**Background**

Parcel firms and local shops run short, fixed routes all day, and the driver is their largest cost. We sell light vehicles to such operators and want to offer them a driverless electric delivery van, with no cab. We expect to sell 3,000 a year. Depot staff load it, and customers unload it at the kerb.

**Goals**

- Carry 1,000 kg and at least 4 m³ of parcels and crates.
- Load from the rear and from the kerb side. Each doorway is at least 1.0 m wide and 1.1 m high, and the floor is at most 650 mm above the road.
- Reach 40 km/h. When fully laden, restart on a 15 % ramp, hold on it without power, and stop from 40 km/h within 18 m on a dry road.
- Cover 80 km a day laden, with two stops per kilometre. Recharge within 8 hours from a 16 A single-phase GB/T 20234.2 point.
- Stop when it touches something, and be able to back off. Bystanders at the rear and the kerb can stop it. Anyone shut inside can get out without power, and a dead van can be pushed.

**Constraints**

- At most 4.1 m long, 1.6 m wide and 2.5 m high over everything, and 950 kg empty.
- Turn within 11 m between walls, with 140 mm of ground clearance.
- Carry the driving kit that we supply: one spinning lidar, 102 mm across and 125 mm high, which looks over the roof; twelve cameras on M22 barrels; and a 12 V computer.
- Take 480 x 140 mm number plates at both ends.
- Work outdoors from -10 to 40 °C, with covers at 60 °C in the sun, and to IP55. Charging takes place in a depot above freezing.
- Sell for under €12,000 without the driving kit.

**Design reasoning**

**What a full van asks of its wheels**

1. **Size for 1,950 kg.** That is the payload plus the heaviest van allowed. The load's middle lies 1.69 m behind the front axle on a 2.4 m wheelbase, so 70 % of it rests on the rear. I estimate 850 kg empty, which gives about 570 kg on each rear tyre. A 175/65 R13 light-truck tyre carries 670 kg. At 950 kg empty it bears 600, and cargo 0.1 m off centre adds 64, so loading limits must be worked out.

2. **A ladder frame with a box on top.** A self-supporting body would save the rails, but two wide doorways cut its side and its tail open. The rails are 100 x 50 x 3 tube. Payload, box and pack (1,330 kg), spread between the axles, bend them to about 105 MPa at a drain hole: 13.0 kN x 2.4 m / 8 over two rails. A 3 g pothole makes that 315 MPa. S235 would yield, so they are S355. Fatigue isn't shown: 0.5 g each way swings the stress by 105 MPa, so the holes and welds must be calculated before release.

3. **A low floor over 560 mm tyres.** Rails, 40 mm bearers and 15 mm plywood put the floor at 555 mm. The tyre rises to 628 mm at the solid bump stop, so tubs cover it. They leave about 770 mm between them at the floor, which suits crates but not an 800 mm pallet.

**Driving, turning and stopping**

4. **One motor on a rigid rear axle.** A laden restart on 15 % takes 3.1 kN at the road. Two hub motors would each need about 440 N m without gears, beside a brake in a 13-inch wheel, and a second inverter. One 90 N m motor through 12.4:1 gives 1,060 N m, or 3.8 kN. It lies parallel to the axle and 195 mm ahead of it. The reducer clears the road by 159 mm and, at full bump, the bearers by 31 mm.

5. **Two helical stages, 20:62 and 17:68.** At peak the last pinion carries 279 N m / 22 mm = 12.7 kN, so the gears are case-hardened 16MnCr5. The countershaft bearing beside the larger gear sees about 10 kN. A 6204 ball bearing holds some 6.5 kN static, so this shaft runs on NJ 204 E rollers, rated 22 kN.

6. **Axle tubes of 60 x 12.5.** Each spring seat carries 4.9 kN, 150 mm inboard of the wheel. That makes 0.74 kN m and, over 18.8 cm³, 39 MPa. Forged necks move the weld away from the flange and allow a butt weld. A bounce of 0.5 g each way swings it by 39 MPa, against a fatigue limit of 52. Walls of 8 mm would save 3.4 kg but swing by 49 MPa, and the hubs leave no room for wider tubes.

7. **Leaf springs behind, wishbones in front.** Leaves locate the axle without arms. A rigid front axle would be cheaper, but a pothole under one wheel would tilt both and shake a lidar 2.1 m up. An anti-roll bar steadies the tall box on its 1,100 mm track.

8. **A powered rack.** With the brakes on, each front tyre drags round a 51 mm offset: 3.5 kN x 0.8 x 51 mm = 143 N m. At full lock the tie rods' levers shrink to 47 and 113 mm, so the rack needs about 4.2 kN; a rating of 5 is still to be specified. Its 65 mm of travel turns the outer wheel about 32 degrees.

9. **Electric brakes that fail safe.** 3 kN on a 22.2 mm plunger gives 7.7 MPa. The 48 and 32 mm pistons then brake with about 10 kN at the road, for pads with 0.38 of friction. A spring applies the parking brake whenever the stop circuit opens or the 12 V supply fails. The wheel brace winds that spring off, so a dead van can roll.

**A box without press tools**

10. **Flat sandwich walls.** Pressed steel panels need large dies, which 3,000 vans a year at this price would hardly repay. I bond 1 mm aluminium skins to 23 mm of foam. Cargo leaning at 0.5 g presses a wall with 1.3 kPa and stresses its skins to about 13 MPa. Steel posts and lintels frame the doorways and carry the hinges and head locks.

11. **Doors that need no power from inside.** Each doorway has two leaves. A knob in the head lock draws both latches and, by cable, the floor bolt.

**Seeing, and being stopped**

12. **The lidar stands on metal.** Three pillars carry it from a bracket on the sensor deck, so the plastic roof cap cannot shift its aim. A higher mast would see the road closer by, but would sway more and use up the height limit.

13. **Two stop channels.** Five buttons open two relays in series, and two contact edges open one of them. One button faces the traffic side, for anyone caught there. The motor loses torque, the pack disconnects and the parking brake closes. When the direction changes, only the trailing edge is bridged, so the van can back off but not push on.

14. **Heavy units low.** The 96 V, 18.4 kWh pack hangs between the axles, with inverter and charger on a tray behind it. Computer, fuses, 12 V battery and brake booster stay dry in the nose. Signals and light 12 V feeds follow the left rail, and the converter's 12 V leads the right. The motor's leads lie in a level half loop between two cleats, which the axle's travel only tilts. Brake hoses are clipped where they begin to flex.

**Making it**

- Frame: sawn tube and laser-cut plate, MIG welded, with drains for the paint baths.
- Wishbone sleeves and axle ends: faced and bored after welding.
- Reducer case: both halves from one A380 die casting, machined differently.
- Knuckles: investment cast. Brake discs: sand cast.
- Cheeks, roof cap, skirts and tubs: vacuum formed, since they are large and shallow. The skirts' screws sit in slots of 17 x 6 mm, because PP grows about 11 mm from -10 to 60 °C over the 1.56 m between the end screws. The charge inlet holds the right skirt 1.34 m from its farthest screws; there it moves 5.4 mm from 20 to 60 °C, and a slot leaves 6.1 each way. Unfilled PP grows half as much again and overruns that, so a filled grade must be ordered or the slots lengthened.
- Bumper, fascia, pods, pedestal and lidar shield: injection moulded, with draft.
- Camera band and rear bumper: flat ASA sheet, bent hot.
- Bought: tyres, hubs, calipers, dampers, leaf springs, rack, motor, pack, power units, locks and lamps. All four wheels share one hub and one disc.

**Putting it together**

1. Weld and coat the frame. Fit the headlamps, rack, front corners and anti-roll bar.
2. Build the rear axle with its motor, and hang it on its springs. Add the parking actuator and power tray.
3. Build floor, nose frame, walls, doors and roof as one body, and fit the nose units.
4. Lower the body onto the frame, and fix it with eight M12 bolts from below and two M8 at the nose. Lay harnesses and brake lines, and lift the pack in from below.
5. Fit covers, cameras, lidar and wheels. Bleed, align and calibrate, then test every stop input and door release.

For service, three screws free the nose panel, and eight bolts, three plugs and an earth strap free the pack.

**Check against the brief**

- Payload 1,000 kg: static strength met when spread evenly (tyres 600 of 670 kg, rails 315 of 355 MPa); fatigue open. Volume: met, 4.9 m³.
- Doorways: met, 1,083 x 1,213 mm between fully open leaves, latch tips and floor bolts.
- Floor: met, 555 mm laden, and under 40 mm more at either doorway when empty.
- Speed: 41 km/h takes 393 rpm, or 4,870 at the motor; its order must still name that speed.
- Ramp: restart met, 3.8 kN against 3.1. Holding is to be tested, as it depends on the calipers' cams.
- Stopping: about 15 m by calculation, including 0.33 s of plunger travel; to be tested.
- Range: to be tested; with a tenth of the pack kept back, 80 km allows 207 Wh/km. Charging: met, about 6.2 hours.
- Size: met, 3,652 x 1,407 x 2,208 mm over contact edges, camera pods and shield screws.
- Turning: met by calculation, 9.7 m; a front bumper that takes all the free length makes it 10.2 m, to be measured. Clearance: 155 mm under the lower ball joints' bolts on round tyres; a full load flattens them by some 10 to 15 mm, which leaves barely the 140 required. Flatter bolt heads must win a margin, to be measured.
- Mass: 850 kg estimated; to be weighed.
- Stop buttons at rear and kerb, and release from inside: met. Contact stop: not met at the front until a foam bumper cushions the roll after a touch; nor at the rear, where the van rolls through the edge's 47 mm within the plunger's 0.33 s at only 0.14 m/s. Pushing by hand: to be tested; the rack's worm may lock the steering, so a way to steer without power must be found.
- Driving kit and number plates: met. IP55: to be tested. Temperature: not met until the skirts have their filled grade or longer slots and the other long covers can slide too, then to be tested.
- Price: not costed. The flat box, the shared casting, the formed covers and the common wheel ends serve it.

Weak spots. All stay open until the change or proof named is done; that is due before release, and the model still lacks every change:

- A broken axle can cost the van a wheel, and the axle weld's fatigue margin rests on an assumed bounce of 0.5 g. Road loads must be measured to confirm it, and if they don't, the axle needs wider tubes and hubs that leave room for them, as thicker walls would add under 10 % of strength.
- A rear tyre clears its well by 8 mm at the solid stop. Tolerances and tyre growth must be set against that, and the well raised if they exceed it.
- The front contact edge crushes by only 9 mm, so it signals a touch and hardly cushions it. A deep foam bumper that also signals the touch must replace it and crush further than the van still rolls after a touch; its depth and the speed allowed near people are to be worked out, within the 448 mm of length still free and without hiding the number plate or the fascia's camera. The rear needs one too, from the same length.
- No stop button faces forward. That face must get one, wired into both channels, for anyone caught there. Its place is to be worked out with the foam bumper, whose depth decides what they can reach.
- The roof hides the road from the lidar for about 6 m beside the van and 27 m behind it, so cameras must cover that; their fields of view there are to be plotted.
- The other long plastic covers, such as the bumpers and the fascia, have little room to grow in the sun. Half a metre from their middle they move 2 to 3 mm from 20 to 60 °C, and their round screw holes leave at most 0.5. Slots must let them slide too; the room that lamps, sockets and clips then need in them is to be worked out.

design.py (build123d, millimetres) builds the pieces and their assembly, and ends with product, the parts list, where each made piece names the folder of its shop programs. Part 1 of 7:

FILE: design.py
"""Cabless electric delivery van. x is to the van's left, y runs rearward from the front axle, z is up from the road."""

import math
from functools import cache

from build123d import *


# Wheels: 175/65 R13 on 13 x 5J rims, four M12 x 1.5 studs on PCD 100
WHEELBASE, TRACK, WHEEL_R, TYRE_W = 2400, 1100, 280, 175
RIM_R, RIM_W, RIM_OFFSET, RIM_DISC, PILOT_D, STUD_PCD = 165, 127, 35, 6, 56, 100
HUB_SEAT, HUB_PILOT, HUB_BOLTS, CARRIER_T = -36, 64, 66, 14  # along the axle from the wheel's middle
DISC_D, DISC_T, HAT_D, HAT_T = 220, 10, 140, 6
CALIPER_HOLES, PISTON_X, SENSOR_AT = [(-84, -48), (-84, 48)], -95, (56, 0)
FRONT_PISTON, REAR_PISTON = 48, 32  # 69 % of the braking on the front axle

# Cargo box
HALF, BOX_FRONT, BOX_REAR, SILL_Z, ROOF_Z, ARCH_R = 658, 130, 3090, 540, 1938, 330
PANEL, SKIN, TRIM, TRIM_T = 25, 1, 35, 2
INNER, CEILING_Z = HALF - PANEL, ROOF_Z - PANEL
WELL_Z = 638  # behind the outer skin, core and lining are cut back for the rear tyre at full bump
WELL_R = (ARCH_R ** 2 - (SILL_Z - WHEEL_R) ** 2 + (WELL_Z - SILL_Z) ** 2) / (2 * (WELL_Z - SILL_Z))
FLOOR_T, TUB_X, TUB_HALF, TUB_H, SEALED_GAP = 15, 395, 250, 122, 4
FLOOR_Z = SILL_Z + FLOOR_T
PORTAL_W, LINTEL_H, PORTAL_T, SIDE_DOOR_Y = 60, 100, 2, 1400  # steel frames round the rear and kerb-side doors
JAMB_DEEP, JAMB_STOP, JAMB_T, SEAL_W, DOOR_GAP = 35, FLOOR_T, 2, 10, 4  # the threshold is flush with the floor
OPENING_W, OPENING_H, OPENING_Z = 2 * (INNER - PORTAL_W - JAMB_T), CEILING_Z - LINTEL_H - SILL_Z - 2 * JAMB_T, SILL_Z + JAMB_T
DOOR_W, DOOR_H = (OPENING_W - 3 * DOOR_GAP) / 2, OPENING_H - 2 * DOOR_GAP
HINGE_SPAN, HINGE_OUT, HINGE_REACH, HINGE_PITCH, HINGE_BOSS, STOP_PIN_X, DOOR_SWING = 900, 8, 25, 44, 4, 14, 120
BOLT_X, BOLT_Y, BOLT_D, BOLT_TIP, LOCK_TRAVEL, LOCK_BACK, LOCK_EARS, FLOOR_LOCK_PITCH = 50, 66, 16, 28, 16, 90, (88, -32), 200
KEEPER_T, KEEPER_Z, KEEPER_BOLT_Z, KEEPER_PITCH, HANDLE_PITCH, LOCK_STILE, HINGE_STILE = 4, 16, 40, 44, 100, 90, 45
LASHING_X, LASHING_D, STRIP_T = 560, 70, 2
RELEASE_X, RELEASE_D, RELEASE_HOLE, KEY_CYLINDER_L, KEY_CYLINDER_HOLE = 600, 5, 16, 45, 27  # the doors' release by hand
LINTEL_STOP_X, KERB_STOP_Y, TRAFFIC_STOP_Y = -150, 480, 1650  # stop buttons over the doorways, at the front of the kerb side and halfway along the traffic side
READER_AT, READER_HOLE, STOP_AT, FLARE_W, FLARE_T = (2110, 822), 32, (INNER - PORTAL_W / 2, 850), 18, 4
REFLECTOR_Z, REFLECTOR_H, REFLECTOR_W, REFLECTOR_T = 850, 72, 26, 12
SKIRT_X, SKIRT_Z, SKIRT_DEEP, TAIL_Z, TAIL_T = 656, 240, 22, 340, 4

# Nose: its plan is a flat front, a corner, a short flat, a long sweep and a slight taper
NOSE_Y, NOSE_FLAT, NOSE_CORNER, NOSE_SWEEP, NOSE_SEAT, NOSE_BOW, NOSE_TAPER = -460, 500, 100, 12, 60, 1900, 3
BELT_Z, BAND_Z, BAND_H, RAKE, SHELL, MOULDING, TRIMMED_GAP = 700, 1700, 140, 2, 3, 3.5, 0.5
BROW_Y = NOSE_Y + (BAND_Z - BELT_Z) * math.tan(math.radians(RAKE))
NOSE_END, FASCIA_END, CHEEK_Z, CHEEK_DRAFT, LAP = BOX_FRONT - TRIM_T - 4, -70, 560, 1.5, 20
FASCIA_OUT, BAND_OUT, HATCH_HALF, HATCH_T, HATCH_FLANGE, SEAM = 4, 3, 470, 2, 42, 3
CAP_BOW, CAP_EDGE, BAND_RISE_Y = 4200, 48, -200
BUMPER_Y, BUMPER_Z, LEDGE_Z, BUMPER_WIDER = -500, 205, 500, 24
PLATE_W, PLATE_H, PLATE_T, PLATE_Z, PLATE_HOLES, REAR_PLATE_Z = 480, 140, 1.2, 350, (240, 114), 470
REAR_PLATE_SCREWS, TAIL_SCREWS = [(i * PLATE_HOLES[0] / 2, REAR_PLATE_Z + j * PLATE_HOLES[1] / 2) for j in (-1, 1) for i in (-1, 1)], [(-400, 450), (400, 450)]
LAMP_D, LAMP_X, LAMP_Z = 124, 420, 610
LAMP_HOLE, LAMP_PCD, LAMP_EAR_T, AIM_SPRING_L, CARRIER_SCREW_X = LAMP_D + 6, 148, 4, 16, 70
TAIL_LAMP_AT, PLATE_LAMP_AT, KEY_AT, BUMPER_BRACKET_X = (565, 470), (-290, 460), (560, 418), 440
EDGE_Z, EDGE_H, EDGE_PROUD, EDGE_SCREW_X, TAIL_BEAM_L = (240, 370), 30, (12, 50), (-500, -200, 200, 500), 1280  # front and rear contact edges
POD_Y, POD_Z, POD_L, POD_H, POD_FACE, POD_WING, POD_WALL = 36, 1800, 172, 182, 14, 46, 2.5
LIDAR_Y, LIDAR_Z, LIDAR_D, LIDAR_H, LIDAR_PCD, SHIELD_D, SHIELD_H = -35, 2078, 102, 125, 70, 204, 14
PEDESTAL = [(1900, -372, 112, 178), (1935, -298, 82, 132), (1975, -228, 66, 104), (2020, -186, 60, 92), (2070, -152, 54, 82), (2122, -118, 46, 72)]  # z, front, rear, half width
BAND_CAMERA_Z, CHEEK_CAMERA, MAST_CAMERA_Z = 1770, (70, 1190), 2020
LOW_CAMERA_Z, REAR_CAMERA, TAIL_CAMERA = 550, (300, 1868), (-560, 418)
CAMERA_FLATS, CAMERA_PLATE_T, BAND_SPACER = 20, 4, 7

# Frame
RAIL_W, RAIL_H, RAIL_T, RAIL_X, RAIL_Z, RAIL_FRONT = 50, 100, 3, 235, 450, -400
RAIL_REAR, BEAM_L = BOX_REAR - TAIL_T - RAIL_W, 960
RAIL_TOP, RAIL_UNDER, RAIL_IN, RAIL_OUT = RAIL_Z + RAIL_H / 2, RAIL_Z - RAIL_H / 2, RAIL_X - RAIL_W / 2, RAIL_X + RAIL_W / 2
CROSS, CROSS_L, PACK_Y, PACK_BOLT_X = 50, 920, (420, 1480), (-330, -110, 110, 330)
CROSS_Z, PLATE = RAIL_UNDER - CROSS / 2, 5
TRAY_Y, TRAY_L, TRAY_Z, TRAY_T, TRAY_PITCH = 1715, 340, 215, 3, 240
TIE_Y, TIE_Z = (250, 550, 850, 1150, 1420, 1700, 2000, 2300, 2600), (478, 438)
DRAIN_D, DRAIN_Y, VENT_Y = 12, (-305, 190, 700, 1250, 1800, 2250, 2700, RAIL_REAR - 18), (RAIL_FRONT + 30, RAIL_REAR - 50)
BEARER, BEARER_T, SILL_X, STEP_Y, BOARD_L = 40, 2, 633, 300, 890
BEARER_Y = (STEP_Y + BEARER / 2, *(STEP_Y + k * BOARD_L / 2 for k in (1, 2, 3, 4)), 2755, BOX_REAR - TAIL_T - BEARER / 2)
BEARER_Z, MOUNT_BEARERS, MOUNT_X, BOARD_SCREW_X = RAIL_TOP + BEARER / 2, (0, 2, 4, 5), 300, (100, 460)
SKIRT_SCREW_Y, QUARTER_SCREW_Y, STAY_SCREW_Z = (-780, -260, 260, 780), (2820, 2990), 285

# Front suspension and steering, left side
LOWER_PIVOT, LOWER_BALL, UPPER_PIVOT, UPPER_BALL = Vector(200, 0, 207), Vector(480, 0, 180), Vector(240, 0, 366), Vector(460, 10, 375)  # 3 degrees of caster
SLEEVE_D, SLEEVE_T, SLEEVE_L, PIN_D, PIN_L, PIN_THREAD = 38, 4.5, 170, 20, 180, 28
BUSH_D, BUSH_L, BUSH_FLANGE, BUSH_TIGHT, CASTER_SHIM, CAMBER_SLOT = 30, 35, 4.7, 0.08, 2, 8
SHIM_D, BUSH_PLAY, NIPPLE_D = 46, 0.2, 6  # 0.1 of play is left in an acetal bush that is pressed in, soaked and at 60 C
BULKHEAD_T, WEB_PLATE_X, DRAG, DRAG_X, DRAG_Z, DRAG_ANGLE = 8, 150, 40, 155, 210, 38
BULKHEAD_Y = PIN_L / 2 + CASTER_SHIM + BULKHEAD_T  # the outer faces
BAR_D, BAR_BEND, BAR_Y, BAR_SEAT_X, BAR_LEVER_X, BAR_FLAT, BAR_EYE = 25, 40, -372, 220, 280, 45, 20
BAR_LIFT, BAR_PAD_T, SADDLE_T, SADDLE_PITCH, LINK_Y, LINK_Z, LINK_L, LINK_STAND = 19, 10, 4, 70, -95, 201, 80, 20
BAR_Z, BAR_FLAT_T = RAIL_UNDER - BAR_PAD_T - BAR_LIFT, 0.4 * BAR_D
BALL_STAND, BALL_TAIL, LUG_T, ARM_T, ARM_BEND, STUD_TAPER = 22, 10, 16, 6, 10, 1 / 8
LOWER_BOLTS = [(x, y) for x in (-42, -68) for y in (-14, 14)]
UPPER_BOLTS = LOWER_BOLTS[:2]
STRUT_LOW, STRUT_TOP, TRAVEL = Vector(372, 0, 218), Vector(306, 0, 566), 60
EYE_D, EYE_BORE, EYE_SLEEVE, EYE_W, CLEVIS_W = 42, 34, 22, 50, 50.4
COIL_D, COIL_WIRE, COIL_TURNS, COIL_FREE, COIL_FITTED, COIL_SEAT, DAMPER_L, DAMPER_FLOOR, STRUT_STROKE = 96, 15, 9.5, 299, 248, 46, 215, 34, 74
RACK_END, TIE_BALL, RACK_TRAVEL, RACK_HOLES = Vector(212, 140, 279), Vector(452, 120, 267), 65, (150, 76)
PINION_AT, PINION_R, WORM_AT, WORM_RATIO = (30, 20), 7, (66, 80), 18

# Rear axle. In the reducer z runs along the shafts and x from the axle to the motor
LEAF_X, LEAF_HALF, LEAF_W, LEAF_T, LEAVES, SEAT_Z, HANGER, LEAF_EYE_W = 400, 470, 60, 9, (460, 360, 230), 233, 70, 70
EYE_Z, CLAMP_Z, CLAMP_T, SEAT_T = CROSS_Z - HANGER, SEAT_Z - len(LEAVES) * LEAF_T, 8, 6
SEAT_WEB_T, SEAT_WEB_PITCH = 10, 38
CROSS_Y = (*PACK_Y, WHEELBASE - LEAF_HALF, WHEELBASE + LEAF_HALF + HANGER)
TUBE_D, TUBE_T, TUBE_INSET, PILOT_PLAY, U_BOLT_D, U_BOLT_PITCH, U_BOLT_LEG = 60, 12.5, 6, 0.05, 12, 72, 100
SHOCK_LOW, SHOCK_TOP, SHOCK_STROKE, SHOCK_CLOSES = Vector(296, 2471, 185), Vector(296, 2471, 516), 160, 88
OUTRIGGER_L, BUMP_GAP, SHACKLE_EYE_L = 165, 30, 60  # the bump stops are solid after 68, well before the shocks close
CASE_X, CASE_H, CASE_R, CASE_WALL, CASE_FLANGE_R, CASE_BOLT_R, CASE_DRAFT, CASE_FLANGE_T = -95, 75, 99, 5, 121, 111, 2, 8
SPIGOT_H, TUBE_SPIGOT, MOTOR_SPIGOT = 3, 70, 60
FIRST_STAGE, FINAL_STAGE, HELIX = (2, 20, 62), (2.5, 17, 68), 15  # normal module, pinion, wheel
COUNTER_X = FINAL_STAGE[0] * sum(FINAL_STAGE[1:]) / 2 / math.cos(math.radians(HELIX))
INPUT_X = COUNTER_X + FIRST_STAGE[0] * sum(FIRST_STAGE[1:]) / 2 / math.cos(math.radians(HELIX))
RATIO = FIRST_STAGE[2] / FIRST_STAGE[1] * FINAL_STAGE[2] / FINAL_STAGE[1]
BACKLASH, BEARING_Z, TAPER_Z, TAPER_SHIM, END_FLOAT = 0.15, 52, 46, 1, 0.3
SHAFT_BEARING, TAPER_BEARING = (20, 47, 14), (35, 62, 18)  # 6204 on the input shaft, NJ 204 E on the countershaft; 32007
INPUT_SEAL, AXLE_SEAL, SPLINE_TEETH, SPLINE_Z = (20, 35, 7), (25, 40, 7), 18, (94, 116)
RING_W, RING_BORE, RING_PCD, GEAR_Z, GEAR_BORE, KEY = 28, 84, 106, (20, 42), 28, (8, 7, 20)  # key to DIN 6885
TUBE_PCD, TUBE_FLANGE_D, TUBE_FLANGE_T, TUBE_SCREW_SEAT, MOTOR_PCD, MOTOR_FLANGE, MOTOR_L = 172, 198, 14, 8, 152, 12, 228
NECK_H, NECK_BORE, NECK_SPIGOT, WELD_BEVEL, FORGING_DRAFT = 50, 30, 6, 9, 5
HALF_SHAFT_Z, HALF_SHAFT_FLOAT = 8, 0.8  # its inner end, from the cross pin; its float each way
PLUG_AT, PLUG_THREAD = [(110, 76), (110, -76)], 12  # drain below, breather above

# Electronics bay in the nose
BAY_T, RISER_H, POST, DECK_T, BOND, BRACKET_PLAY = 4, 150, 25, 3, 3, 0.1
BAY_Z, DECK_Z = FLOOR_Z + RISER_H + BAY_T, BAND_Z + 10
LEG_Y, LEG_T, FASCIA_SCREW_Z, HATCH_SCREW_X = -408, 5, (540, 665), (-330, 0, 330)
MAST_Z, MAST_PCD, MAST_T, PILLAR_D = 1915, 122, 3, 14
BOARD_W, BOARD_D, BOARD_T, BOARD_LIFT, BOARD_HOLES = 210, 110, 1.6, 4, [(x, y) for x in (-100, 0, 100) for y in (-35, 50)]
BOARD_AT, COVER_HOLES, HEADER_X = (335, 45), (250, 70), {"J1": -92, "J2": -66, "J3": -32, "J4": 5, "J5": 37, "J6": 70}
BAY_HOLES, DECK_HOLES, WALL_HOLES, GROMMET_D = [(250, -270), (-245, -165), (-130, -380), (60, -345)], [(0, LIDAR_Y)], [(150, 1660)], 50

# Standard fasteners: across flats, height, flange or head diameter
PITCH = {3: 0.5, 4: 0.7, 5: 0.8, 6: 1, 8: 1.25, 10: 1.5, 12: 1.75, 14: 2}
FLANGE_BOLTS = {5: (8, 5.4, 11.8), 6: (10, 6.6, 14.2), 8: (13, 8.1, 18), 10: (15, 9.2, 22.3), 12: (16, 11.5, 26.6)}  # DIN 6921
FLANGE_NUTS = {6: (10, 6, 14.2), 8: (13, 8, 17.9), 12: (18, 12, 26), 14: (21, 14, 29.9)}  # DIN 6927
ROUND_HEADS = {("ISO4762", 6): (5, 6, 10), ("ISO4762", 8): (6, 8, 13), ("ISO4762", 10): (8, 10, 16), ("ISO7380", 3): (2, 1.65, 5.7), ("ISO7380", 4): (2.5, 2.2, 7.6),
               ("ISO7380", 5): (3, 2.75, 9.5), ("ISO7380", 6): (4, 3.3, 10.5), ("TAPPING", 4.8): (0, 3.9, 9.1)}
RIVET_NUTS = {8: (11, 16, 17), 10: (13, 19, 21), 12: (16, 23, 25)}  # hole, head, length
CLINCH_NUTS = {4: (5.4, 7.9, 2), 6: (8.7, 11, 4)}  # hole, body, height
FLUSH_NUT = (5, 7, 12)  # rivet nut with a sunk head: thread, hole, length
RIVET_HEAD, CLINCH_HOLE, PILOT_HOLE, TIE_HOLE, CAMERA_HOLE, DOWEL_L = 2, CLINCH_NUTS[6][0], 4, 6.5, 22.5, 10
MOUNT_SCREW_Y, MOUNT_T, HOSE_D, HOSE_CLIP_D, WING_HOLE = 15, 2, 6.4, 14, 8

# Sockets of the bought units: plug's width, height and depth; then each unit's sockets as plug, foot on the unit, way out
X, Y, Z = Vector(1, 0, 0), Vector(0, 1, 0), Vector(0, 0, 1)
PLUGS = {"heavy-duty 4": (73, 43, 12), "SB50": (35.5, 16, 15), "Powerpole 2": (15.8, 7.9, 8), "Superseal 2": (14, 13, 12), "SMA": (8, 0, 4), "M12 4": (15, 0, 9), "M12 8": (15, 0, 9), "M23 6": (28, 0, 12), "M40 2": (46, 0, 16),
         **{f"Deutsch {n}": (6.5 + 2.25 * n, 16, 14) for n in (2, 4, 6, 8)}}
CAMERA_L, CAMERAS, PLATE_LAMP_L = 38, 12, 64
PORTS = {
    "Traction battery": {"drive": ("heavy-duty 4", (40, 495, -85), Y), "charge": ("heavy-duty 4", (-150, 495, -90), Y), "signal": ("Deutsch 8", (195, 495, -60), Y)},
    "Inverter": {"supply": ("heavy-duty 4", (0, -80, 40), -Y), "signal": ("Deutsch 8", (-70, -45, 80), Z), "resolver": ("Deutsch 8", (-95, 105, 62), -X)},
    "Charger": {"pack": ("heavy-duty 4", (60, -95, 40), -Y), "mains": ("M23 6", (-110, -40, 55), -X), "low": ("M40 2", (-20, -60, 85), Z), "signal": ("Deutsch 8", (80, -30, 85), Z)},
    "Charge inlet": {"mains": ("M23 6", (0, 0, -60), -Z)},
    "Motor stator": {"resolver": ("Deutsch 8", (137, 0, 55), -Z)},
    "Steering motor": {"supply": ("M40 2", (-131, 66, 122), Z), "signal": ("Deutsch 6", (-125, 111, 98), Y)},
    "Brake booster": {"supply": ("Powerpole 2", (10, 55, 35), Y), "signal": ("Deutsch 4", (60, 32, 24), X)},
    "Parking actuator": {"signal": ("Deutsch 6", (50, -35, -30), -Y)},
    "Computer": {**{f"camera {k + 1}": ("SMA", (-132 + 24 * k, 0, 80), Z) for k in range(CAMERAS)}, "lidar": ("M12 8", (-40, -90, 45), -Y), "aerial": ("SMA", (0, -90, 45), -Y),
                 "supply": ("Deutsch 4", (-110, -90, 45), -Y), "signal": ("Deutsch 4", (110, -90, 45), -Y)},
    "Fuse box": {"converter": ("SB50", (40, -50, 30), -Y), "steering": ("SB50", (-5, -50, 30), -Y), "brake": ("Powerpole 2", (-45, -50, 30), -Y),
                 "battery": ("SB50", (-45, 20, 60), Z), "computer": ("Deutsch 4", (50, -25, 60), Z), "controller": ("Deutsch 6", (10, 25, 60), Z)},
    "Speed sensor": {"signal": ("Superseal 2", (9, 0, 18), X)},
    "Headlamp": {"supply": ("Deutsch 4", (0, 0, -50), -Z)},
    "Tail lamp": {"supply": ("Deutsch 6", (0, 0, 0), -Z)},
    "Plate lamp": {"supply": ("M12 4", (0, 0, -PLATE_LAMP_L), -Z)},
    "Horn": {"supply": ("Deutsch 4", (30, -45, -25), -Y)},
    "Front contact edge": {"loop": ("Superseal 2", (300, BUMPER_Y, EDGE_Z[0] + 32), Y)},
    "Rear contact edge": {"loop": ("Superseal 2", (-508, BOX_REAR, EDGE_Z[1] + 48), -Y)},
    "Lock": {"signal": ("Deutsch 4", (0, LOCK_BACK, -20), Y)},
    "Floor lock": {"signal": ("Deutsch 4", (0, LOCK_BACK, -22), Y)},
    "Key switch": {"line": ("M12 4", (0, 0, -CAMERA_L), -Z)},
    "Card reader": {"signal": ("Deutsch 4", (0, 0, -PANEL), -Z)},
    "Stop button": {"loop": ("M12 4", (0, 0, -CAMERA_L), -Z)},
    "Camera": {"video": ("SMA", (0, 0, -CAMERA_L), -Z)},
    "Lidar": {"data": ("M12 8", (0, 0, 0), -Z)},
    "Satellite aerial": {"signal": ("SMA", (0, -45, 12), -Y)},
}
# Units on tapped feet: place on their floor, and the pitches of the four M6 holes
FEET = {"Inverter": ((130, 1790), (170, 120)), "Charger": ((-130, 1765), (190, 150)), "Computer": ((0, 20), (260, 140)), "Fuse box": ((-270, 55), (120, 70)),
        "Brake booster": ((-370, -300), (90, 80)), "Parking actuator": ((0, 2865), (120, 44)), "Satellite aerial": ((300, -100), (44, 44)), "Horn": ((-20, -130), (80, 50))}
AUX_BATTERY, AUX_AT, STRAP_PITCH = (130, 196, 160), (-470, -20), 250
INVERTER_GLANDS, MOTOR_GLANDS, PHASE_PITCH = (-20, 110, 58), (105, 4, 130), 24  # the middle of an upright row of four mouths; both rows face left
PHASE_ROW, CLEAT_REACH, CLEAT, CLEAT_PITCH = [(1.5 - k) * PHASE_PITCH for k in range(4)], 40, 24, 102
EARTHS = {"Traction battery": ((-215, 495, -95), (-RAIL_X, 1570)), "Charger": ((-70, -95, 45), (-RAIL_X, 1630)), "Inverter": ((70, -80, 45), (RAIL_X, 1630))}  # stud on the case, and under a rail
BRAKE_STROKE, PARK_STROKE, CYLINDER_Z, OUTLET_X = 30, 35, 60, (110, 160)
FRONT_TEE_Z, REAR_TEE = 440, (110, 345)

SUB, CUT_TO, FLIP, HERE = Mode.SUBTRACT, Mode.INTERSECT, Rot(180, 0, 0), Location()
STANDING = (Align.CENTER, Align.CENTER, Align.MIN)
FRONT, SIDE = Plane.XZ, Plane.YZ  # FRONT's normal points forward, SIDE's to the left


# ---------------------------------------------------------------- sketches and features

def tan(degrees):
    return math.tan(math.radians(degrees))


def corners(across, along, at=(0, 0)):
    return [(at[0] + i * across / 2, at[1] + j * along / 2) for i in (-1, 1) for j in (-1, 1)]


def pair(pitch, at=(0, 0)):
    return [(at[0] - pitch / 2, at[1]), (at[0] + pitch / 2, at[1])]


def ring(diameter, count, start=0, at=(0, 0)):
    turns = [math.radians(start + 360 * k / count) for k in range(count)]
    return [(at[0] + diameter / 2 * math.cos(a), at[1] + diameter / 2 * math.sin(a)) for a in turns]


def both_hands(*points):
    """Half an outline, completed about its y axis."""
    return [*points, *((-p[0], *p[1:]) for p in reversed(points))]


def both_edges(*points):
    """Half an outline, completed about its x axis."""
    return [*points, *((p[0], -p[1], *p[2:]) for p in reversed(points))]


def outline(*points):
    """A polygon; a third number rounds that corner."""
    with BuildSketch() as sketch:
        Polygon(*(p[:2] for p in points), align=None)
        for radius in sorted({p[2] for p in points if len(p) == 3}):
            fillet([v for v in sketch.vertices() if any(p[2:] == (radius,) and math.dist(p[:2], (v.X, v.Y)) < 1e-4 for p in points)], radius)
    return sketch.sketch


def oblong(x0, x1, y0, y1, radius=0):
    return outline(*((x, y, radius) if radius else (x, y) for x, y in ((x0, y0), (x1, y0), (x1, y1), (x0, y1))))


def bent(thickness, radius, *points):
    """The section of a bent sheet; the metal lies to the left of the line through the points."""
    line = [Vector(*p) for p in points]
    ways = [(b - a).normalized() for a, b in zip(line, line[1:])]
    near, far = [], []
    for p, a, b in zip(line, [ways[0], *ways], [*ways, ways[-1]]):
        q, turn = p + Z.cross(a + b) * thickness / (1 + a.dot(b)), round(a.cross(b).Z, 6)
        near.append((p.X, p.Y, radius + thickness * (turn > 0)) if turn else (p.X, p.Y))
        far.append((q.X, q.Y, radius + thickness * (turn < 0)) if turn else (q.X, q.Y))
    return outline(*near, *reversed(far))


def hollow(width, height, wall, radius):
    with BuildSketch() as sketch:
        add(oblong(-width / 2, width / 2, -height / 2, height / 2, radius))
        add(oblong(wall - width / 2, width / 2 - wall, wall - height / 2, height / 2 - wall, max(radius - wall, 0)), mode=SUB)
    return sketch.sketch


def pitch_radius(module, teeth, helix=HELIX):
    return module * teeth / 2 / math.cos(math.radians(helix))


def involute(module, teeth, backlash=BACKLASH, pressure_angle=20, addendum=1, dedendum=1.25, helix=HELIX):
    """The teeth seen along their axis, the first on +x."""
    pitch, pressure = pitch_radius(module, teeth, helix), math.atan(tan(pressure_angle) / math.cos(math.radians(helix)))
    base, tip, root = pitch * math.cos(pressure), pitch + addendum * module, pitch - dedendum * module

    def flank(r, tooth, side, wider=0):
        roll = math.acos(min(base / r, 1))
        half = (math.pi * module / 2 - backlash) / (module * teeth) + math.tan(pressure) - pressure - math.tan(roll) + roll + wider / r
        angle = 2 * math.pi * tooth / teeth + side * half
        return r * math.cos(angle), r * math.sin(angle)

    foot, fillet_run = max(root + 0.2 * module, base), 0.1 * module
    with BuildSketch() as sketch:
        edges = []
        for k in range(teeth):
            for side in (-1, 1):
                edges.append(Edge.make_spline([flank(foot + (tip - foot) * up, k, side) for up in (0, 0.2, 0.55, 1)]))
                edges.append(Edge.make_line(flank(foot, k, side), flank(root, k, side, fillet_run)))
            edges.append(Edge.make_line(flank(tip, k, -1), flank(tip, k, 1)))
            edges.append(Edge.make_line(flank(root, k, 1, fillet_run), flank(root, k + 1, -1, fillet_run)))
        make_face(edges)
    return sketch.sketch


def helical_gear(module, teeth, start, end, hand):
    """Right-handed for hand 1; the first tooth's helix crosses +x at z = 0."""
    twist = hand * math.degrees(tan(HELIX) / pitch_radius(module, teeth))
    face = Pos(0, 0, start) * Rot(0, 0, twist * start) * involute(module, teeth).face()
    add(Solid.extrude_linear_with_rotation(face, Z * start, Z * (end - start), twist * (end - start)))


def serration(diameter):
    """An 18-tooth shaft end or its socket."""
    return outline(*(p for tip, root in zip(ring(diameter, SPLINE_TEETH), ring(diameter - 3, SPLINE_TEETH, 180 / SPLINE_TEETH)) for p in (tip, root)))


def pad(sketch, start, end, plane=Plane.XY, mode=Mode.ADD):
    extrude(plane.offset(start) * sketch, end - start, dir=plane.z_dir, mode=mode)


def block(x0, x1, y0, y1, z0, z1, radius=0, mode=Mode.ADD):
    pad(oblong(x0, x1, y0, y1, radius), z0, z1, mode=mode)


def boss(diameter, start, end, spots=((0, 0),), plane=Plane.XY, mode=Mode.ADD, draft=0):
    """Cylinders along the plane's normal; with draft they narrow from start to end."""
    with Locations(*(plane.location * Pos(u, v, start) * (FLIP if end < start else HERE) for u, v in spots)):
        if draft:
            Cone(diameter / 2, diameter / 2 - abs(end - start) * tan(draft), abs(end - start), align=STANDING, mode=mode)
        else:
            Cylinder(diameter / 2, abs(end - start), align=STANDING, mode=mode)


def holes(diameter, start, end, spots=((0, 0),), plane=Plane.XY, draft=0):
    boss(diameter, start, end, spots, plane, SUB, draft)


def keyed_hole(start, end, at=(0, 0), plane=Plane.XY, mode=SUB):
    """Its two flats keep a camera from turning."""
    with BuildSketch() as sketch, Locations(at):
        Circle(CAMERA_HOLE / 2)
        Rectangle(CAMERA_HOLE + 1, CAMERA_FLATS + 0.1, mode=CUT_TO)
    pad(sketch.sketch, start, end, plane, mode)


def slots(width, length, start, end, spots, plane=Plane.XY):
    """Oblong holes along the plane's x axis, in which a cover slides as it warms."""
    with BuildSketch() as sketch, Locations(*spots):
        SlotOverall(length, width)
    pad(sketch.sketch, start, end, plane, SUB)


def hexagon(flats, start, end, plane=Plane.XY, mode=Mode.ADD):
    pad(outline(*ring(flats / math.cos(math.pi / 6), 6)), start, end, plane, mode)


def turned(*points, mode=Mode.ADD):
    """Revolves an outline of (radius, z) about z."""
    revolve(Plane.XZ * outline(*points), Axis.Z, mode=mode)


def ball(diameter, at=(0, 0, 0), mode=Mode.ADD):
    with Locations(at):
        Sphere(diameter / 2, mode=mode)


def row_of(out):
    return Z if abs(out.X) > 0.5 else X


def sockets(unit):
    for plug, foot, out in PORTS[unit].values():
        (width, height, depth), plane = PLUGS[plug], Plane(foot, row_of(out), out)
        for more, start, mode in ((1.6, -1, Mode.ADD), (0.3, depth - 1, SUB)):
            if height:
                pad(oblong(-width / 2 - more, width / 2 + more, -height / 2 - more, height / 2 + more), start, depth, plane, mode)
            else:
                boss(width + 2 * more, start, depth, plane=plane, mode=mode)


def earth_boss(unit):
    x, y, z = EARTHS[unit][0]
    boss(18, -y, -y - math.copysign(10, y), [(x, z)], FRONT)


def feet(unit):
    return corners(*FEET[unit][1], at=FEET[unit][0])


# ---------------------------------------------------------------- standard parts

@cache
def make_screw(kind, d, length):
    with BuildPart() as screw:
        if kind == "DIN6921":
            flats, height, flange = FLANGE_BOLTS[d]
            turned((0, 0), (flange / 2, 0), (flange / 2, 0.15 * d), (flats / 2 - 0.5, 0.3 * d), (0, 0.3 * d))
            hexagon(flats, 0.1 * d, height)
        else:
            key, height, head = ROUND_HEADS[kind, d]
            shoulder, crown = (height - 0.6, head / 2 - 0.6) if kind == "ISO4762" else (0.3 * height, 0.3 * head)
            turned((0, 0), (head / 2, 0), (head / 2, shoulder), (crown, height), (0, height))
            if key:
                hexagon(key, 0.4 * height, height, mode=SUB)
            else:
                block(-2, 2, -0.5, 0.5, 0.4 * height, height, mode=SUB)
                block(-0.5, 0.5, -2, 2, 0.4 * height, height, mode=SUB)
        point, tip = (0.8 * d, 0.1 * d) if kind == "TAPPING" else (0.1 * d, 0.4 * d)
        turned((0, 0), (d / 2, 0), (d / 2, point - length), (tip, -length), (0, -length))
    return screw.part


@cache
def make_flange_nut(d):
    flats, height, flange = FLANGE_NUTS[d]
    with BuildPart() as nut:
        turned((0, 0), (flange / 2, 0), (flange / 2, 0.15 * d), (flats / 2 - 0.5, 0.3 * d), (0, 0.3 * d))
        hexagon(flats, 0.1 * d, height)
        holes(d, 0, height)
    return nut.part


@cache
def make_nut(d, flats, height):
    with BuildPart() as nut:
        hexagon(flats, 0, height)
        holes(d, 0, height)
    return nut.part


@cache
def make_rivet_nut(d):
    hole, head, length = RIVET_NUTS[d]
    with BuildPart() as nut:
        boss(head, 0, RIVET_HEAD)
        boss(hole, RIVET_HEAD - length, 0)
        holes(d, -length, RIVET_HEAD)
    return nut.part


@cache
def make_clinch_nut(d=6):
    hole, body, height = CLINCH_NUTS[d]
    with BuildPart() as nut:
        boss(body, 0, height)
        boss(hole, -0.9, 0)
        holes(d, -1, height)
    return nut.part


@cache
def make_sleeve(bore, outside, length):
    with BuildPart() as sleeve:
        boss(outside, 0, length)
        if bore:
            holes(bore, 0, length)
    return sleeve.part


def make_stud(d, length, flange=0):
    with BuildPart() as stud:
        turned((0, 0), (d / 2, 0), (d / 2, length - 0.1 * d), (0.4 * d, length), (0, length))
        if flange:
            boss(flange, 0, 1)
    return stud.part


def make_cup_head_bolt(d, length):
    with BuildPart() as bolt:
        turned((0, -length), (0.4 * d, -length), (d / 2, 0.1 * d - length), (d / 2, 0), (8, 0), (8, 0.6), (4, 3.3, 6), (0, 3.3))
        block(-d / 2 - 0.1, d / 2 + 0.1, -d / 2 - 0.1, d / 2 + 0.1, -4, 0)
    return bolt.part


def make_bearing_ring(size, outer, end_play=0.05):
    bore, outside, width = size
    between = bore + 8.6
    with BuildPart() as race:
        if outer:
            add(make_sleeve(between + 0.1, outside, width))
            holes(outside - 8, 4 - end_play, width - 4 + end_play)
        else:
            boss(between, 0, width)
            boss(outside - 8.1, 4, width - 4)  # the rolling elements in their cage
            holes(bore, 0, width)
    return race.part


def make_shaft_seal(bore, outside, width):
    with BuildPart() as seal:
        a, b = bore / 2, outside / 2
        turned((b, 0), (b, width), (a + 1, width), (a, 2), (a, 1), (a + 2, 1), (a + 2.5, width - 2), (b - 1.5, width - 2), (b - 1.5, 0))
    return seal.part


def make_tie_mount(held):
    """A saddle for a cable tie: pushed into a hole, screwed on, or stuck on."""
    with BuildPart() as mount:
        block(*{"pushed": (-12, 12, -10, 10), "screwed": (-9, 9, -7, MOUNT_SCREW_Y + 7), "stuck": (-14, 14, -14, 14)}[held], 0, MOUNT_T)
        block(-7, 7, -3, 3, 2, 7)
        block(-4, 4, -3, 3, 2, 5, mode=SUB)
        if held == "screwed":
            holes(5.2, 0, MOUNT_T, [(0, MOUNT_SCREW_Y)])
        if held == "pushed":
            r = TIE_HOLE / 2
            turned((0, 0), (r - 0.1, 0), (r - 0.1, -RAIL_T - 0.1), (r + 0.4, -RAIL_T - 0.1), (r - 1, -8), (0, -8))
            block(-1.5, 1.5, -TIE_HOLE, TIE_HOLE, -8, 0, mode=SUB)
    return mount.part


def make_hose_clip():
    """A rubber-lined steel band, which its bolt draws shut round the hose."""
    eye = [(0, HOSE_CLIP_D / 2)]
    with BuildPart() as clip:
        boss(HOSE_CLIP_D - 1, -6, 6, eye, SIDE)
        block(-6, 6, -3, MOUNT_SCREW_Y + 7, 0, MOUNT_T)
        holes(HOSE_D, -6, 6, eye, SIDE)
        holes(5.5, 0, MOUNT_T, [(0, MOUNT_SCREW_Y)])
    return clip.part


def make_wing_clip():
    r, grip = TIE_HOLE / 2, FASCIA_OUT + SHELL + 0.1
    with BuildPart() as clip:
        turned((0, 2), (5, 2), (7, 0.6), (7, 0), (r - 0.1, 0), (r - 0.1, -grip), (r + 0.4, -grip), (r - 1, -grip - 5), (0, -grip - 5))
        block(-1.5, 1.5, -TIE_HOLE, TIE_HOLE, -grip - 5, 0, mode=SUB)
    return clip.part


def make_grease_nipple():
    with BuildPart() as nipple:
        turned((0, -4), (NIPPLE_D / 2, -4), (NIPPLE_D / 2, 3), (2, 5.5), (3.25, 7.5), (2, 10), (0, 10))
        hexagon(7, 0, 3)
    return nipple.part


def make_grommet(grip, bore, hole=GROMMET_D):
    # A groove holds it in the panel. A membrane stretches over the plugs and closes on the cables; its hole is drawn round and clear of them
    with BuildPart() as grommet:
        r = hole / 2
        turned((bore / 2, 3), (r + 4, 3), (r + 4, 0), (r, 0), (r, -grip), (r + 2, -grip), (r, -grip - 3), (r - 2, -grip - 3), (r - 2, 0), (bore / 2, 1))
    return grommet.part


# ---------------------------------------------------------------- ladder frame, MIG welded

def mount_holes(name, places, wall):
    """All copies of a piece are drilled alike, for the cable mounts and hose clips of any of them."""
    for table, diameter, y in ((RAIL_MOUNTS, TIE_HOLE, 0), (SCREWED_MOUNTS, PILOT_HOLE, MOUNT_SCREW_Y), (HOSE_CLIPS, FLUSH_NUT[1], MOUNT_SCREW_Y)):
        for k, place in enumerate(places, 1):
            for mount in (mount for mount, host, _ in table.values() if host == f"{name}-{k}"):
                holes(diameter, -wall, 0, [(0, y)], Plane(place.inverse() * mount))


def make_rail():
    """Drains along its floor let out road water and the paint baths; vents in its top let the baths in."""
    with BuildPart() as rail:
        pad(hollow(RAIL_W, RAIL_H, RAIL_T, 2 * RAIL_T), -RAIL_REAR, -RAIL_FRONT, FRONT)
        mount_holes("Rail", RAILS, RAIL_T)
        holes(DRAIN_D, -RAIL_H, 0, [(0, y) for y in DRAIN_Y])
        holes(DRAIN_D, 0, RAIL_H, [(0, y) for y in VENT_Y])
        holes(RIVET_NUTS[8][0], -RAIL_W, RAIL_W, pair(TRAY_PITCH, (TRAY_Y, 0)), SIDE)
    return rail.part


def make_end_beam():
    with BuildPart() as beam:
        pad(hollow(RAIL_W, RAIL_H, RAIL_T, 2 * RAIL_T), -BEAM_L / 2, BEAM_L / 2, SIDE)
        holes(FLUSH_NUT[1], -RAIL_W, 0, [(x, z - RAIL_Z) for x, z in TAIL_SCREWS + REAR_PLATE_SCREWS[:2]], FRONT)
        holes(CAMERA_HOLE, -RAIL_W, RAIL_W, [(PLATE_LAMP_AT[0], PLATE_LAMP_AT[1] - RAIL_Z)], FRONT)
        holes(DRAIN_D, -RAIL_H, 0, [(0, -RAIL_W / 5)])
        mount_holes("End beam", END_BEAMS, RAIL_T)
    return beam.part


def make_cross_tube():
    with BuildPart() as tube:
        pad(hollow(CROSS, CROSS, RAIL_T, 2 * RAIL_T), -CROSS_L / 2, CROSS_L / 2, SIDE)
        holes(RIVET_NUTS[10][0], -CROSS, 0, [(x, 0) for x in PACK_BOLT_X])
    return tube.part


def make_bulkhead():
    """Two of these carry all four wishbones between them; the rear one also carries the rack. The upper pivots slide in slots to set the camber."""
    with BuildPart() as plate:
        low, top = LOWER_PIVOT.Z - 30, RAIL_TOP - 30
        with BuildSketch(FRONT):
            add(outline(*both_hands((LOWER_PIVOT.X + 28, low, 20), (LOWER_PIVOT.X + 28, 295, 30), (RAIL_OUT + 8, 340, 20), (RAIL_OUT + 8, RAIL_UNDER, 4), (RAIL_IN, RAIL_UNDER), (RAIL_IN, top, 4))))
            add(oblong(-140, 140, 340, 410, 30), mode=SUB)
            with Locations(*pair(2 * UPPER_PIVOT.X, (0, UPPER_PIVOT.Z))):
                SlotCenterToCenter(CAMBER_SLOT, 12.5, mode=SUB)
        extrude(amount=BULKHEAD_T / 2, both=True)
        for diameter, spots in ((12.5, pair(2 * LOWER_PIVOT.X, (0, LOWER_PIVOT.Z))), (11, corners(*RACK_HOLES, at=(0, RACK_END.Z))), (6.6, [(0, FRONT_TEE_Z)])):
            holes(diameter, -BULKHEAD_T, BULKHEAD_T, spots, FRONT)
    return plate.part


def make_web_plate():
    """Boxes the two bulkheads together beside the lower pivots."""
    half = BULKHEAD_Y - BULKHEAD_T
    with BuildPart() as plate:
        pad(oblong(-half, half, LOWER_PIVOT.Z - 27, 310), -PLATE / 2, PLATE / 2, SIDE)
    return plate.part


DRAG_L = (-BULKHEAD_Y - RAIL_FRONT) / math.cos(math.radians(DRAG_ANGLE))


def make_drag_strut():
    """Leads braking and pothole loads from the lower pivots up into the front beam."""
    slant = DRAG * tan(DRAG_ANGLE)
    with BuildPart() as strut:
        pad(hollow(DRAG, DRAG, RAIL_T, 2 * RAIL_T), -DRAG, DRAG_L + DRAG)
        pad(outline((-DRAG, -slant), (DRAG, slant), (DRAG, DRAG_L + slant), (-DRAG, DRAG_L - slant)), -DRAG, DRAG, SIDE, CUT_TO)
        holes(DRAIN_D, 0, DRAG, [(0, 10), (0, DRAG_L - 45)], FRONT)
    return strut.part


def make_tower_plate():
    with BuildPart() as plate:
        x, z = STRUT_TOP.X, STRUT_TOP.Z
        pad(outline(*both_hands((RAIL_OUT, RAIL_TOP), (x - 14, z - 28, 20), (x + 24, z - 22, 15), (x + 24, z + 24, 20), (RAIL_IN, z + 24, 40), (120, z - 10, 40))), -PLATE / 2, PLATE / 2, FRONT)
        holes(12.5, -PLATE, PLATE, pair(2 * x, (0, z)), FRONT)
    return plate.part


def hanger(hole):
    rim, half = hole / 2 + 14, CROSS / 2 + 0.1
    with BuildPart() as plate:
        pad(outline(*both_hands((rim + 2, -HANGER - rim, rim - 4), (40, -30, 20), (40, 40, 12))), -PLATE / 2, PLATE / 2)
        block(-half, half, -half, half, -PLATE, PLATE, 2 * RAIL_T, SUB)
        holes(hole, -PLATE, PLATE, [(0, -HANGER)])
    return plate.part


def make_spring_hanger():
    return hanger(12.5)


def make_shackle_hanger():
    return hanger(SLEEVE_D + 0.3)


def make_shackle_eye():
    """Two bushes lie in it; the shackle's bolt clamps its plates on a longer sleeve, which turns in them."""
    return make_sleeve(BUSH_D, SLEEVE_D, SHACKLE_EYE_L)


def make_outrigger():
    """Stands out from the rail over the spring seat; it carries the bump stop and the shock's top."""
    with BuildPart() as tube:
        pad(hollow(RAIL_W, RAIL_H, RAIL_T, 2 * RAIL_T), RAIL_OUT, RAIL_OUT + OUTRIGGER_L, SIDE)
        holes(RIVET_NUTS[8][0], -RAIL_H, 0, [(LEAF_X, 0)])
    return tube.part


def make_shock_bracket():
    y, z, back = SHOCK_TOP.Y - WHEELBASE, SHOCK_TOP.Z, RAIL_W / 2
    with BuildPart() as plate:
        pad(outline((back, RAIL_UNDER + 10), (back + 14, RAIL_UNDER + 10), (y + 22, z - 20, 20), (y + 22, z + 20, 18), (6 - back, z + 20, 20), (6 - back, RAIL_TOP), (back, RAIL_TOP)), -PLATE / 2, PLATE / 2, SIDE)
        holes(12.5, -PLATE, PLATE, [(y, z)], SIDE)
    return plate.part


def make_body_mount():
    with BuildPart() as bracket:
        top = RAIL_TOP - RIVET_HEAD
        pad(bent(PLATE, 10, (MOUNT_X + 24, top), (RAIL_OUT, top), (RAIL_OUT, RAIL_UNDER + 14)), -30, 30, FRONT)
        holes(13.5, RAIL_Z, RAIL_TOP, [(MOUNT_X, 0)])
    return bracket.part


def make_nose_leg():
    """Stands on the front beam, props the bay floor and takes the fascia's screws."""
    with BuildPart() as leg:
        top, web = BAY_Z - BAY_T, NOSE_Y + 10
        pad(bent(LEG_T, 10, (LEG_Y + 18, top), (web, top), (web, RAIL_TOP), (LEG_Y + 14, RAIL_TOP)), -35, 35, SIDE)
        holes(9, top - 10, top, [(0, LEG_Y)])
        holes(5, -web - 10, -web, [(0, z) for z in FASCIA_SCREW_Z], FRONT)
    return leg.part


def make_bumper_bracket():
    with BuildPart() as bracket:
        face, top = BUMPER_Y + MOULDING, RAIL_Z
        pad(bent(LEG_T, 10, (RAIL_FRONT - RAIL_W, top), (face, top), (face, EDGE_Z[0] + POST / 2)), -30, 30, SIDE)
        holes(5, -face - 10, -face, [(0, PLATE_Z + k * PLATE_HOLES[1] / 2) for k in (-1, 1)], FRONT)
    return bracket.part


def round_the_bumper(outside, inside, height):
    """A band at the front contact edge's height, from one corner of the bumper to the other."""
    seat = nose_line(BUMPER_Y, 0, BUMPER_WIDER)[2]
    with BuildPart() as band:
        for inset, mode in ((outside, Mode.ADD), (inside, SUB)):
            pad(nose_plan(BUMPER_Y, inset, BUMPER_WIDER), EDGE_Z[0] - height / 2, EDGE_Z[0] + height / 2, mode=mode)
        for side in (-1, 1):
            split(bisect_by=Plane(mirrored(seat @ 1, side), z_dir=-mirrored(seat % 1, side)))
    return band.part


EDGE_SCREWS = [[(x, z) for x in EDGE_SCREW_X] for z in EDGE_Z]


def make_bumper_beam():
    """Backs the contact edge, and holds the bumper's wings against it."""
    with BuildPart() as beam:
        add(round_the_bumper(MOULDING, MOULDING + POST, POST))
        add(round_the_bumper(MOULDING + BEARER_T, MOULDING + POST - BEARER_T, POST - 2 * BEARER_T), mode=SUB)
        holes(PILOT_HOLE, -BUMPER_Y - POST / 2, -BUMPER_Y, EDGE_SCREWS[0], FRONT)
    return beam.part


def make_tail_beam():
    """Hangs under the rear end beam, and backs the rear contact edge."""
    with BuildPart() as beam:
        pad(hollow(POST, 2 * POST, BEARER_T, 2 * BEARER_T), -TAIL_BEAM_L / 2, TAIL_BEAM_L / 2, SIDE)
        holes(PILOT_HOLE, -POST, 0, [(x, z - RAIL_UNDER + POST) for x, z in EDGE_SCREWS[1]], FRONT)
    return beam.part


def make_actuator_plate():
    with BuildPart() as plate:
        block(-80, 80, FEET["Parking actuator"][0][1] - 40, CROSS_Y[3] + 15, 0, PLATE, 8)
        holes(6.6, 0, PLATE, feet("Parking actuator"))
    return plate.part


def make_power_tray():
    with BuildPart() as tray:
        x = RAIL_OUT + RIVET_HEAD + TRAY_T
        pad(bent(TRAY_T, 4, (-x, RAIL_Z + 18), (-x, TRAY_Z), (x, TRAY_Z), (x, RAIL_Z + 18)), -TRAY_Y - TRAY_L / 2, TRAY_L / 2 - TRAY_Y, FRONT)
        holes(9, -x, x, pair(TRAY_PITCH, (TRAY_Y, RAIL_Z)), SIDE)
        pad(oblong(TRAY_Y - 100, TRAY_Y + 100, TRAY_Z + 30, RAIL_UNDER - 10, 25), -x, x, SIDE, SUB)  # cooling air
        holes(6.6, TRAY_Z, TRAY_Z + TRAY_T, feet("Inverter") + feet("Charger"))
    return tray.part


# ---------------------------------------------------------------- front suspension

ARM_ROOT, ARM_TIP = Vector(LOWER_PIVOT.X - 34, 66), Vector(LOWER_BALL.X - 28, 30)
ARM_WAY, UPPER_ARM_Z = (ARM_TIP - ARM_ROOT).normalized(), UPPER_BALL.Z + BALL_TAIL + CLAMP_T / 2


def make_lower_arm():
    """A tapered channel; the pivot sleeve is welded through both flanges."""
    root, tip, floor = ARM_ROOT, ARM_TIP, LOWER_BALL.Z - BALL_TAIL - ARM_T
    bend, way, length = ARM_BEND, ARM_WAY, (tip - root).length
    out, eye = bend + ARM_T, LOWER_PIVOT.Z - floor
    with BuildPart() as arm:
        pad(outline((root.X, 0), (tip.X, 0), (tip.X, tip.Y), (root.X, root.Y)), floor, floor + ARM_T)
        edge = Plane(root + Z * floor, Z.cross(way), way)
        pad(bent(ARM_T, bend, (-0.001, 0), (out, 0), (out, eye + 30)), 0, length, edge)
        flange = Plane(root + Z * floor + Z.cross(way) * out, way, way.cross(Z))
        pad(outline((60, eye + 31), (190, 36, 60), (226, 30, 60), (length + 1, 28), (length + 1, eye + 31)), -1, out, flange, SUB)
        middle = (LOWER_PIVOT.X - (flange.origin + flange.z_dir * ARM_T / 2).X) / way.X
        holes(SLEEVE_D + 1.2, -1, ARM_T + 1, [(middle, eye)], flange)
        mirror(about=FRONT)
        holes(11, floor, floor + ARM_T, [(LOWER_BALL.X + x, y) for x, y in LOWER_BOLTS])
    return arm.part


def make_upper_arm():
    """Its tip is swept back for the caster; the right one is the same plate turned over."""
    root, tip = UPPER_PIVOT.X - 8, UPPER_BALL.X - 26
    with BuildPart() as arm:
        pad(outline((root, 78, 4), (380, 78, 60), (tip, UPPER_BALL.Y + 28, 8), (tip, UPPER_BALL.Y - 28, 8), (380, -78, 60), (root, -78, 4)), -CLAMP_T / 2, CLAMP_T / 2)
        block(276, 402, -54, 54, -CLAMP_T, CLAMP_T, 53, SUB)  # the coil-over passes through
        holes(11, -CLAMP_T, CLAMP_T, [(UPPER_BALL.X + x, UPPER_BALL.Y + y) for x, y in UPPER_BOLTS])
    return arm.part


def make_pivot_sleeve():
    with BuildPart() as sleeve:
        boss(SLEEVE_D, -SLEEVE_L / 2, SLEEVE_L / 2)
        holes(SLEEVE_D - 2 * SLEEVE_T, -SLEEVE_L / 2, SLEEVE_L / 2)
        for end in (-1, 1):  # faced and bored after welding
            holes(BUSH_D - BUSH_TIGHT, end * SLEEVE_L / 2, end * (SLEEVE_L / 2 - BUSH_L - 1))
        holes(NIPPLE_D, 0, SLEEVE_D, plane=SIDE)  # grease fills the room between the bushes, and leaves past their seals
    return sleeve.part


def make_flanged_bush(length, play=0.1):
    with BuildPart() as bush:
        boss(BUSH_D, -length, 0)
        chamfer(bush.edges().sort_by(Axis.Z)[0], 1)
        boss(SLEEVE_D - 1, 0, BUSH_FLANGE)
        holes(PIN_D + play, -length, BUSH_FLANGE)
    return bush.part


def make_pivot_seal():
    """A V-ring on the bush's flange; its lip presses on the caster shim."""
    r, lip = (SLEEVE_D - 1) / 2, (PIN_L - SLEEVE_L) / 2 + 0.2
    with BuildPart() as seal:
        turned((r, 0), (r + 3, 0), (r + 3, 2.4), (r + 1.5, 2.4), (r + 4, lip - 0.5), (r + 3.5, lip), (r, 2.6))
    return seal.part


PIN_PROFILE = [(PIN_D / 2 - 1, -PIN_L / 2), (PIN_D / 2 - 0.05, 1 - PIN_L / 2), (PIN_D / 2 - 0.05, PIN_L / 2 - 1), (PIN_D / 2 - 1, PIN_L / 2)]


def make_pivot_pin():
    with BuildPart() as pin:
        turned((0, -PIN_L / 2), *PIN_PROFILE, (0, PIN_L / 2))
        for end in (-1, 1):
            holes(12, end * PIN_L / 2, end * (PIN_L / 2 - PIN_THREAD))
            holes(10.2, end * PIN_L / 2, end * (PIN_L / 2 - PIN_THREAD - 5))
    return pin.part


def make_strut_lug():
    with BuildPart() as lug:
        drop = STRUT_LOW.Z - (LOWER_BALL.Z - BALL_TAIL)
        pad(outline(*both_hands((26, -drop), (19, 19, 16))), -PLATE / 2, PLATE / 2, FRONT)
        holes(12.5, -PLATE, PLATE, plane=FRONT)
    return lug.part


def make_ball_joint(bolts):
    with BuildPart() as housing:
        turned((0, -17), (18, -17), (22, -12), (22, 4), (19, 7), (0, 7))
        pad(outline(*both_edges((bolts[-1][0] - 12, 27, 8), (-32, 27, 8), (-8, 17))), -BALL_TAIL, 3)
        holes(10, -BALL_TAIL, 3, bolts)
        ball(27.1, mode=SUB)
    return housing.part


def taper(thread, below_nut):
    """The radius of a ball stud's 1:8 taper."""
    return (thread + STUD_TAPER * below_nut) / 2


def make_ball_stud(sphere, thread):
    r, nut = thread / 2, BALL_STAND + LUG_T
    with BuildPart() as stud:
        ball(sphere)
        turned((0, 0), (r - 0.5, 0), (r - 0.5, 15), *((taper(thread, back), nut - back) for back in (LUG_T + 2, 2)), (r, nut - 2), (r, nut + thread + 2), (r - 1, nut + thread + 3), (0, nut + thread + 3))
    return stud.part


WEB_X = TRACK / 2 + HUB_SEAT

LOWER_LUG_Z, UPPER_LUG_Z, TIE_LUG_Z = LOWER_BALL.Z + BALL_STAND, UPPER_BALL.Z - BALL_STAND - LUG_T, TIE_BALL.Z - BALL_STAND - LUG_T
STUD_SEATS = [(LOWER_BALL, Z, 14), (UPPER_BALL, -Z, 14), (TIE_BALL, -Z, 12)]  # ball, the way its stud points, thread
CARRIER = both_edges((72, 18, 10), (46, 50, 10), (26, 78, 3), (-26, 78, 3), (-50, 63, 20), (-99, 63, 12), (-99, 33, 12), (-66, 28, 10))


def carrier_holes(start, end, plane=Plane.XY):
    """Hub, caliper and speed sensor sit alike on the knuckles and the axle's ends."""
    holes(11, start, end, corners(HUB_BOLTS, HUB_BOLTS) + CALIPER_HOLES, plane)
    holes(10, start, end, [SENSOR_AT], plane)


def steering_arm():
    x, y = TIE_BALL.X, TIE_BALL.Y
    return outline((WEB_X - CARRIER_T, -24), (LOWER_BALL.X - 20, -22, 16), (LOWER_BALL.X - 22, 50, 60), (x - 19, y + 17, 15), (x + 15, y + 17, 15), (WEB_X - CARRIER_T, 56))


def steering_crank():
    """The steering arm from the side: it rises, to swing over the lower wishbone."""
    under = [(-30, LOWER_LUG_Z), (22, LOWER_LUG_Z), (64, TIE_LUG_Z), (TIE_BALL.Y + 30, TIE_LUG_Z)]
    return outline(*under, *((y, z + LUG_T) for y, z in reversed(under)))


def knuckle_casting(stock=0):
    back, tip = WEB_X - CARRIER_T, UPPER_BALL.X - 19
    with BuildPart() as casting:
        pad(steering_arm(), LOWER_LUG_Z, TIE_LUG_Z + LUG_T)
        pad(steering_crank(), 0, WEB_X, SIDE, CUT_TO)
        pad(Pos(0, WHEEL_R) * outline(*CARRIER), back, WEB_X + stock, SIDE)
        pad(outline((back, UPPER_BALL.Y + 19), (tip, UPPER_BALL.Y + 19, 17), (tip, UPPER_BALL.Y - 19, 17), (back, -24)), UPPER_LUG_Z, UPPER_LUG_Z + LUG_T)
    return casting.part


def make_left_knuckle():
    web = Plane((0, 0, WHEEL_R), Y, X)
    with BuildPart() as knuckle:
        add(knuckle_casting())
        holes(HUB_PILOT + PILOT_PLAY, WEB_X - CARRIER_T, WEB_X, plane=web)
        carrier_holes(WEB_X - CARRIER_T, WEB_X, web)
        for centre, way, thread in STUD_SEATS:
            with Locations(Plane(centre + way * BALL_STAND, z_dir=way)):
                Cone(taper(thread, LUG_T), taper(thread, 0), LUG_T, align=STANDING, mode=SUB)
    return knuckle.part


def make_right_knuckle():
    with BuildPart() as knuckle:
        add(make_left_knuckle())
        mirror(about=SIDE, mode=Mode.REPLACE)
    return knuckle.part


def damper_eye(z):
    boss(EYE_D, -EYE_D / 2, EYE_D / 2, [(0, z)], FRONT)
    holes(EYE_BORE, -EYE_D / 2, EYE_D / 2, [(0, z)], FRONT)


def make_damper_bush():
    with BuildPart() as bush:
        turned(*both_edges((EYE_SLEEVE / 2 + 0.05, EYE_W / 2 - 0.1), (EYE_BORE / 2 - 2, EYE_W / 2 - 0.1), (EYE_BORE / 2, EYE_D / 2)))
    return bush.part


def make_coil_spring():
    """The envelope of its coils at ride height."""
    return make_sleeve(COIL_D - 2 * COIL_WIRE, COIL_D, COIL_FITTED)


def make_damper_tube(seat):
    with BuildPart() as tube:
        neck = 24 if seat else 60  # a rear shock leans between its lugs as the axle rolls
        turned((0, 12), (12, 12), (12, neck), (21, neck + 6), (21, DAMPER_L), (0, DAMPER_L))
        if seat:
            turned((0, COIL_SEAT - 12), (22, COIL_SEAT - 12), (COIL_D / 2 + 2, COIL_SEAT - 4), (COIL_D / 2 + 2, COIL_SEAT), (0, COIL_SEAT))
            boss(COIL_D - 2 * COIL_WIRE - 1, COIL_SEAT, COIL_SEAT + 8)
        damper_eye(0)
        holes(16.1, DAMPER_FLOOR, DAMPER_L)
    return tube.part
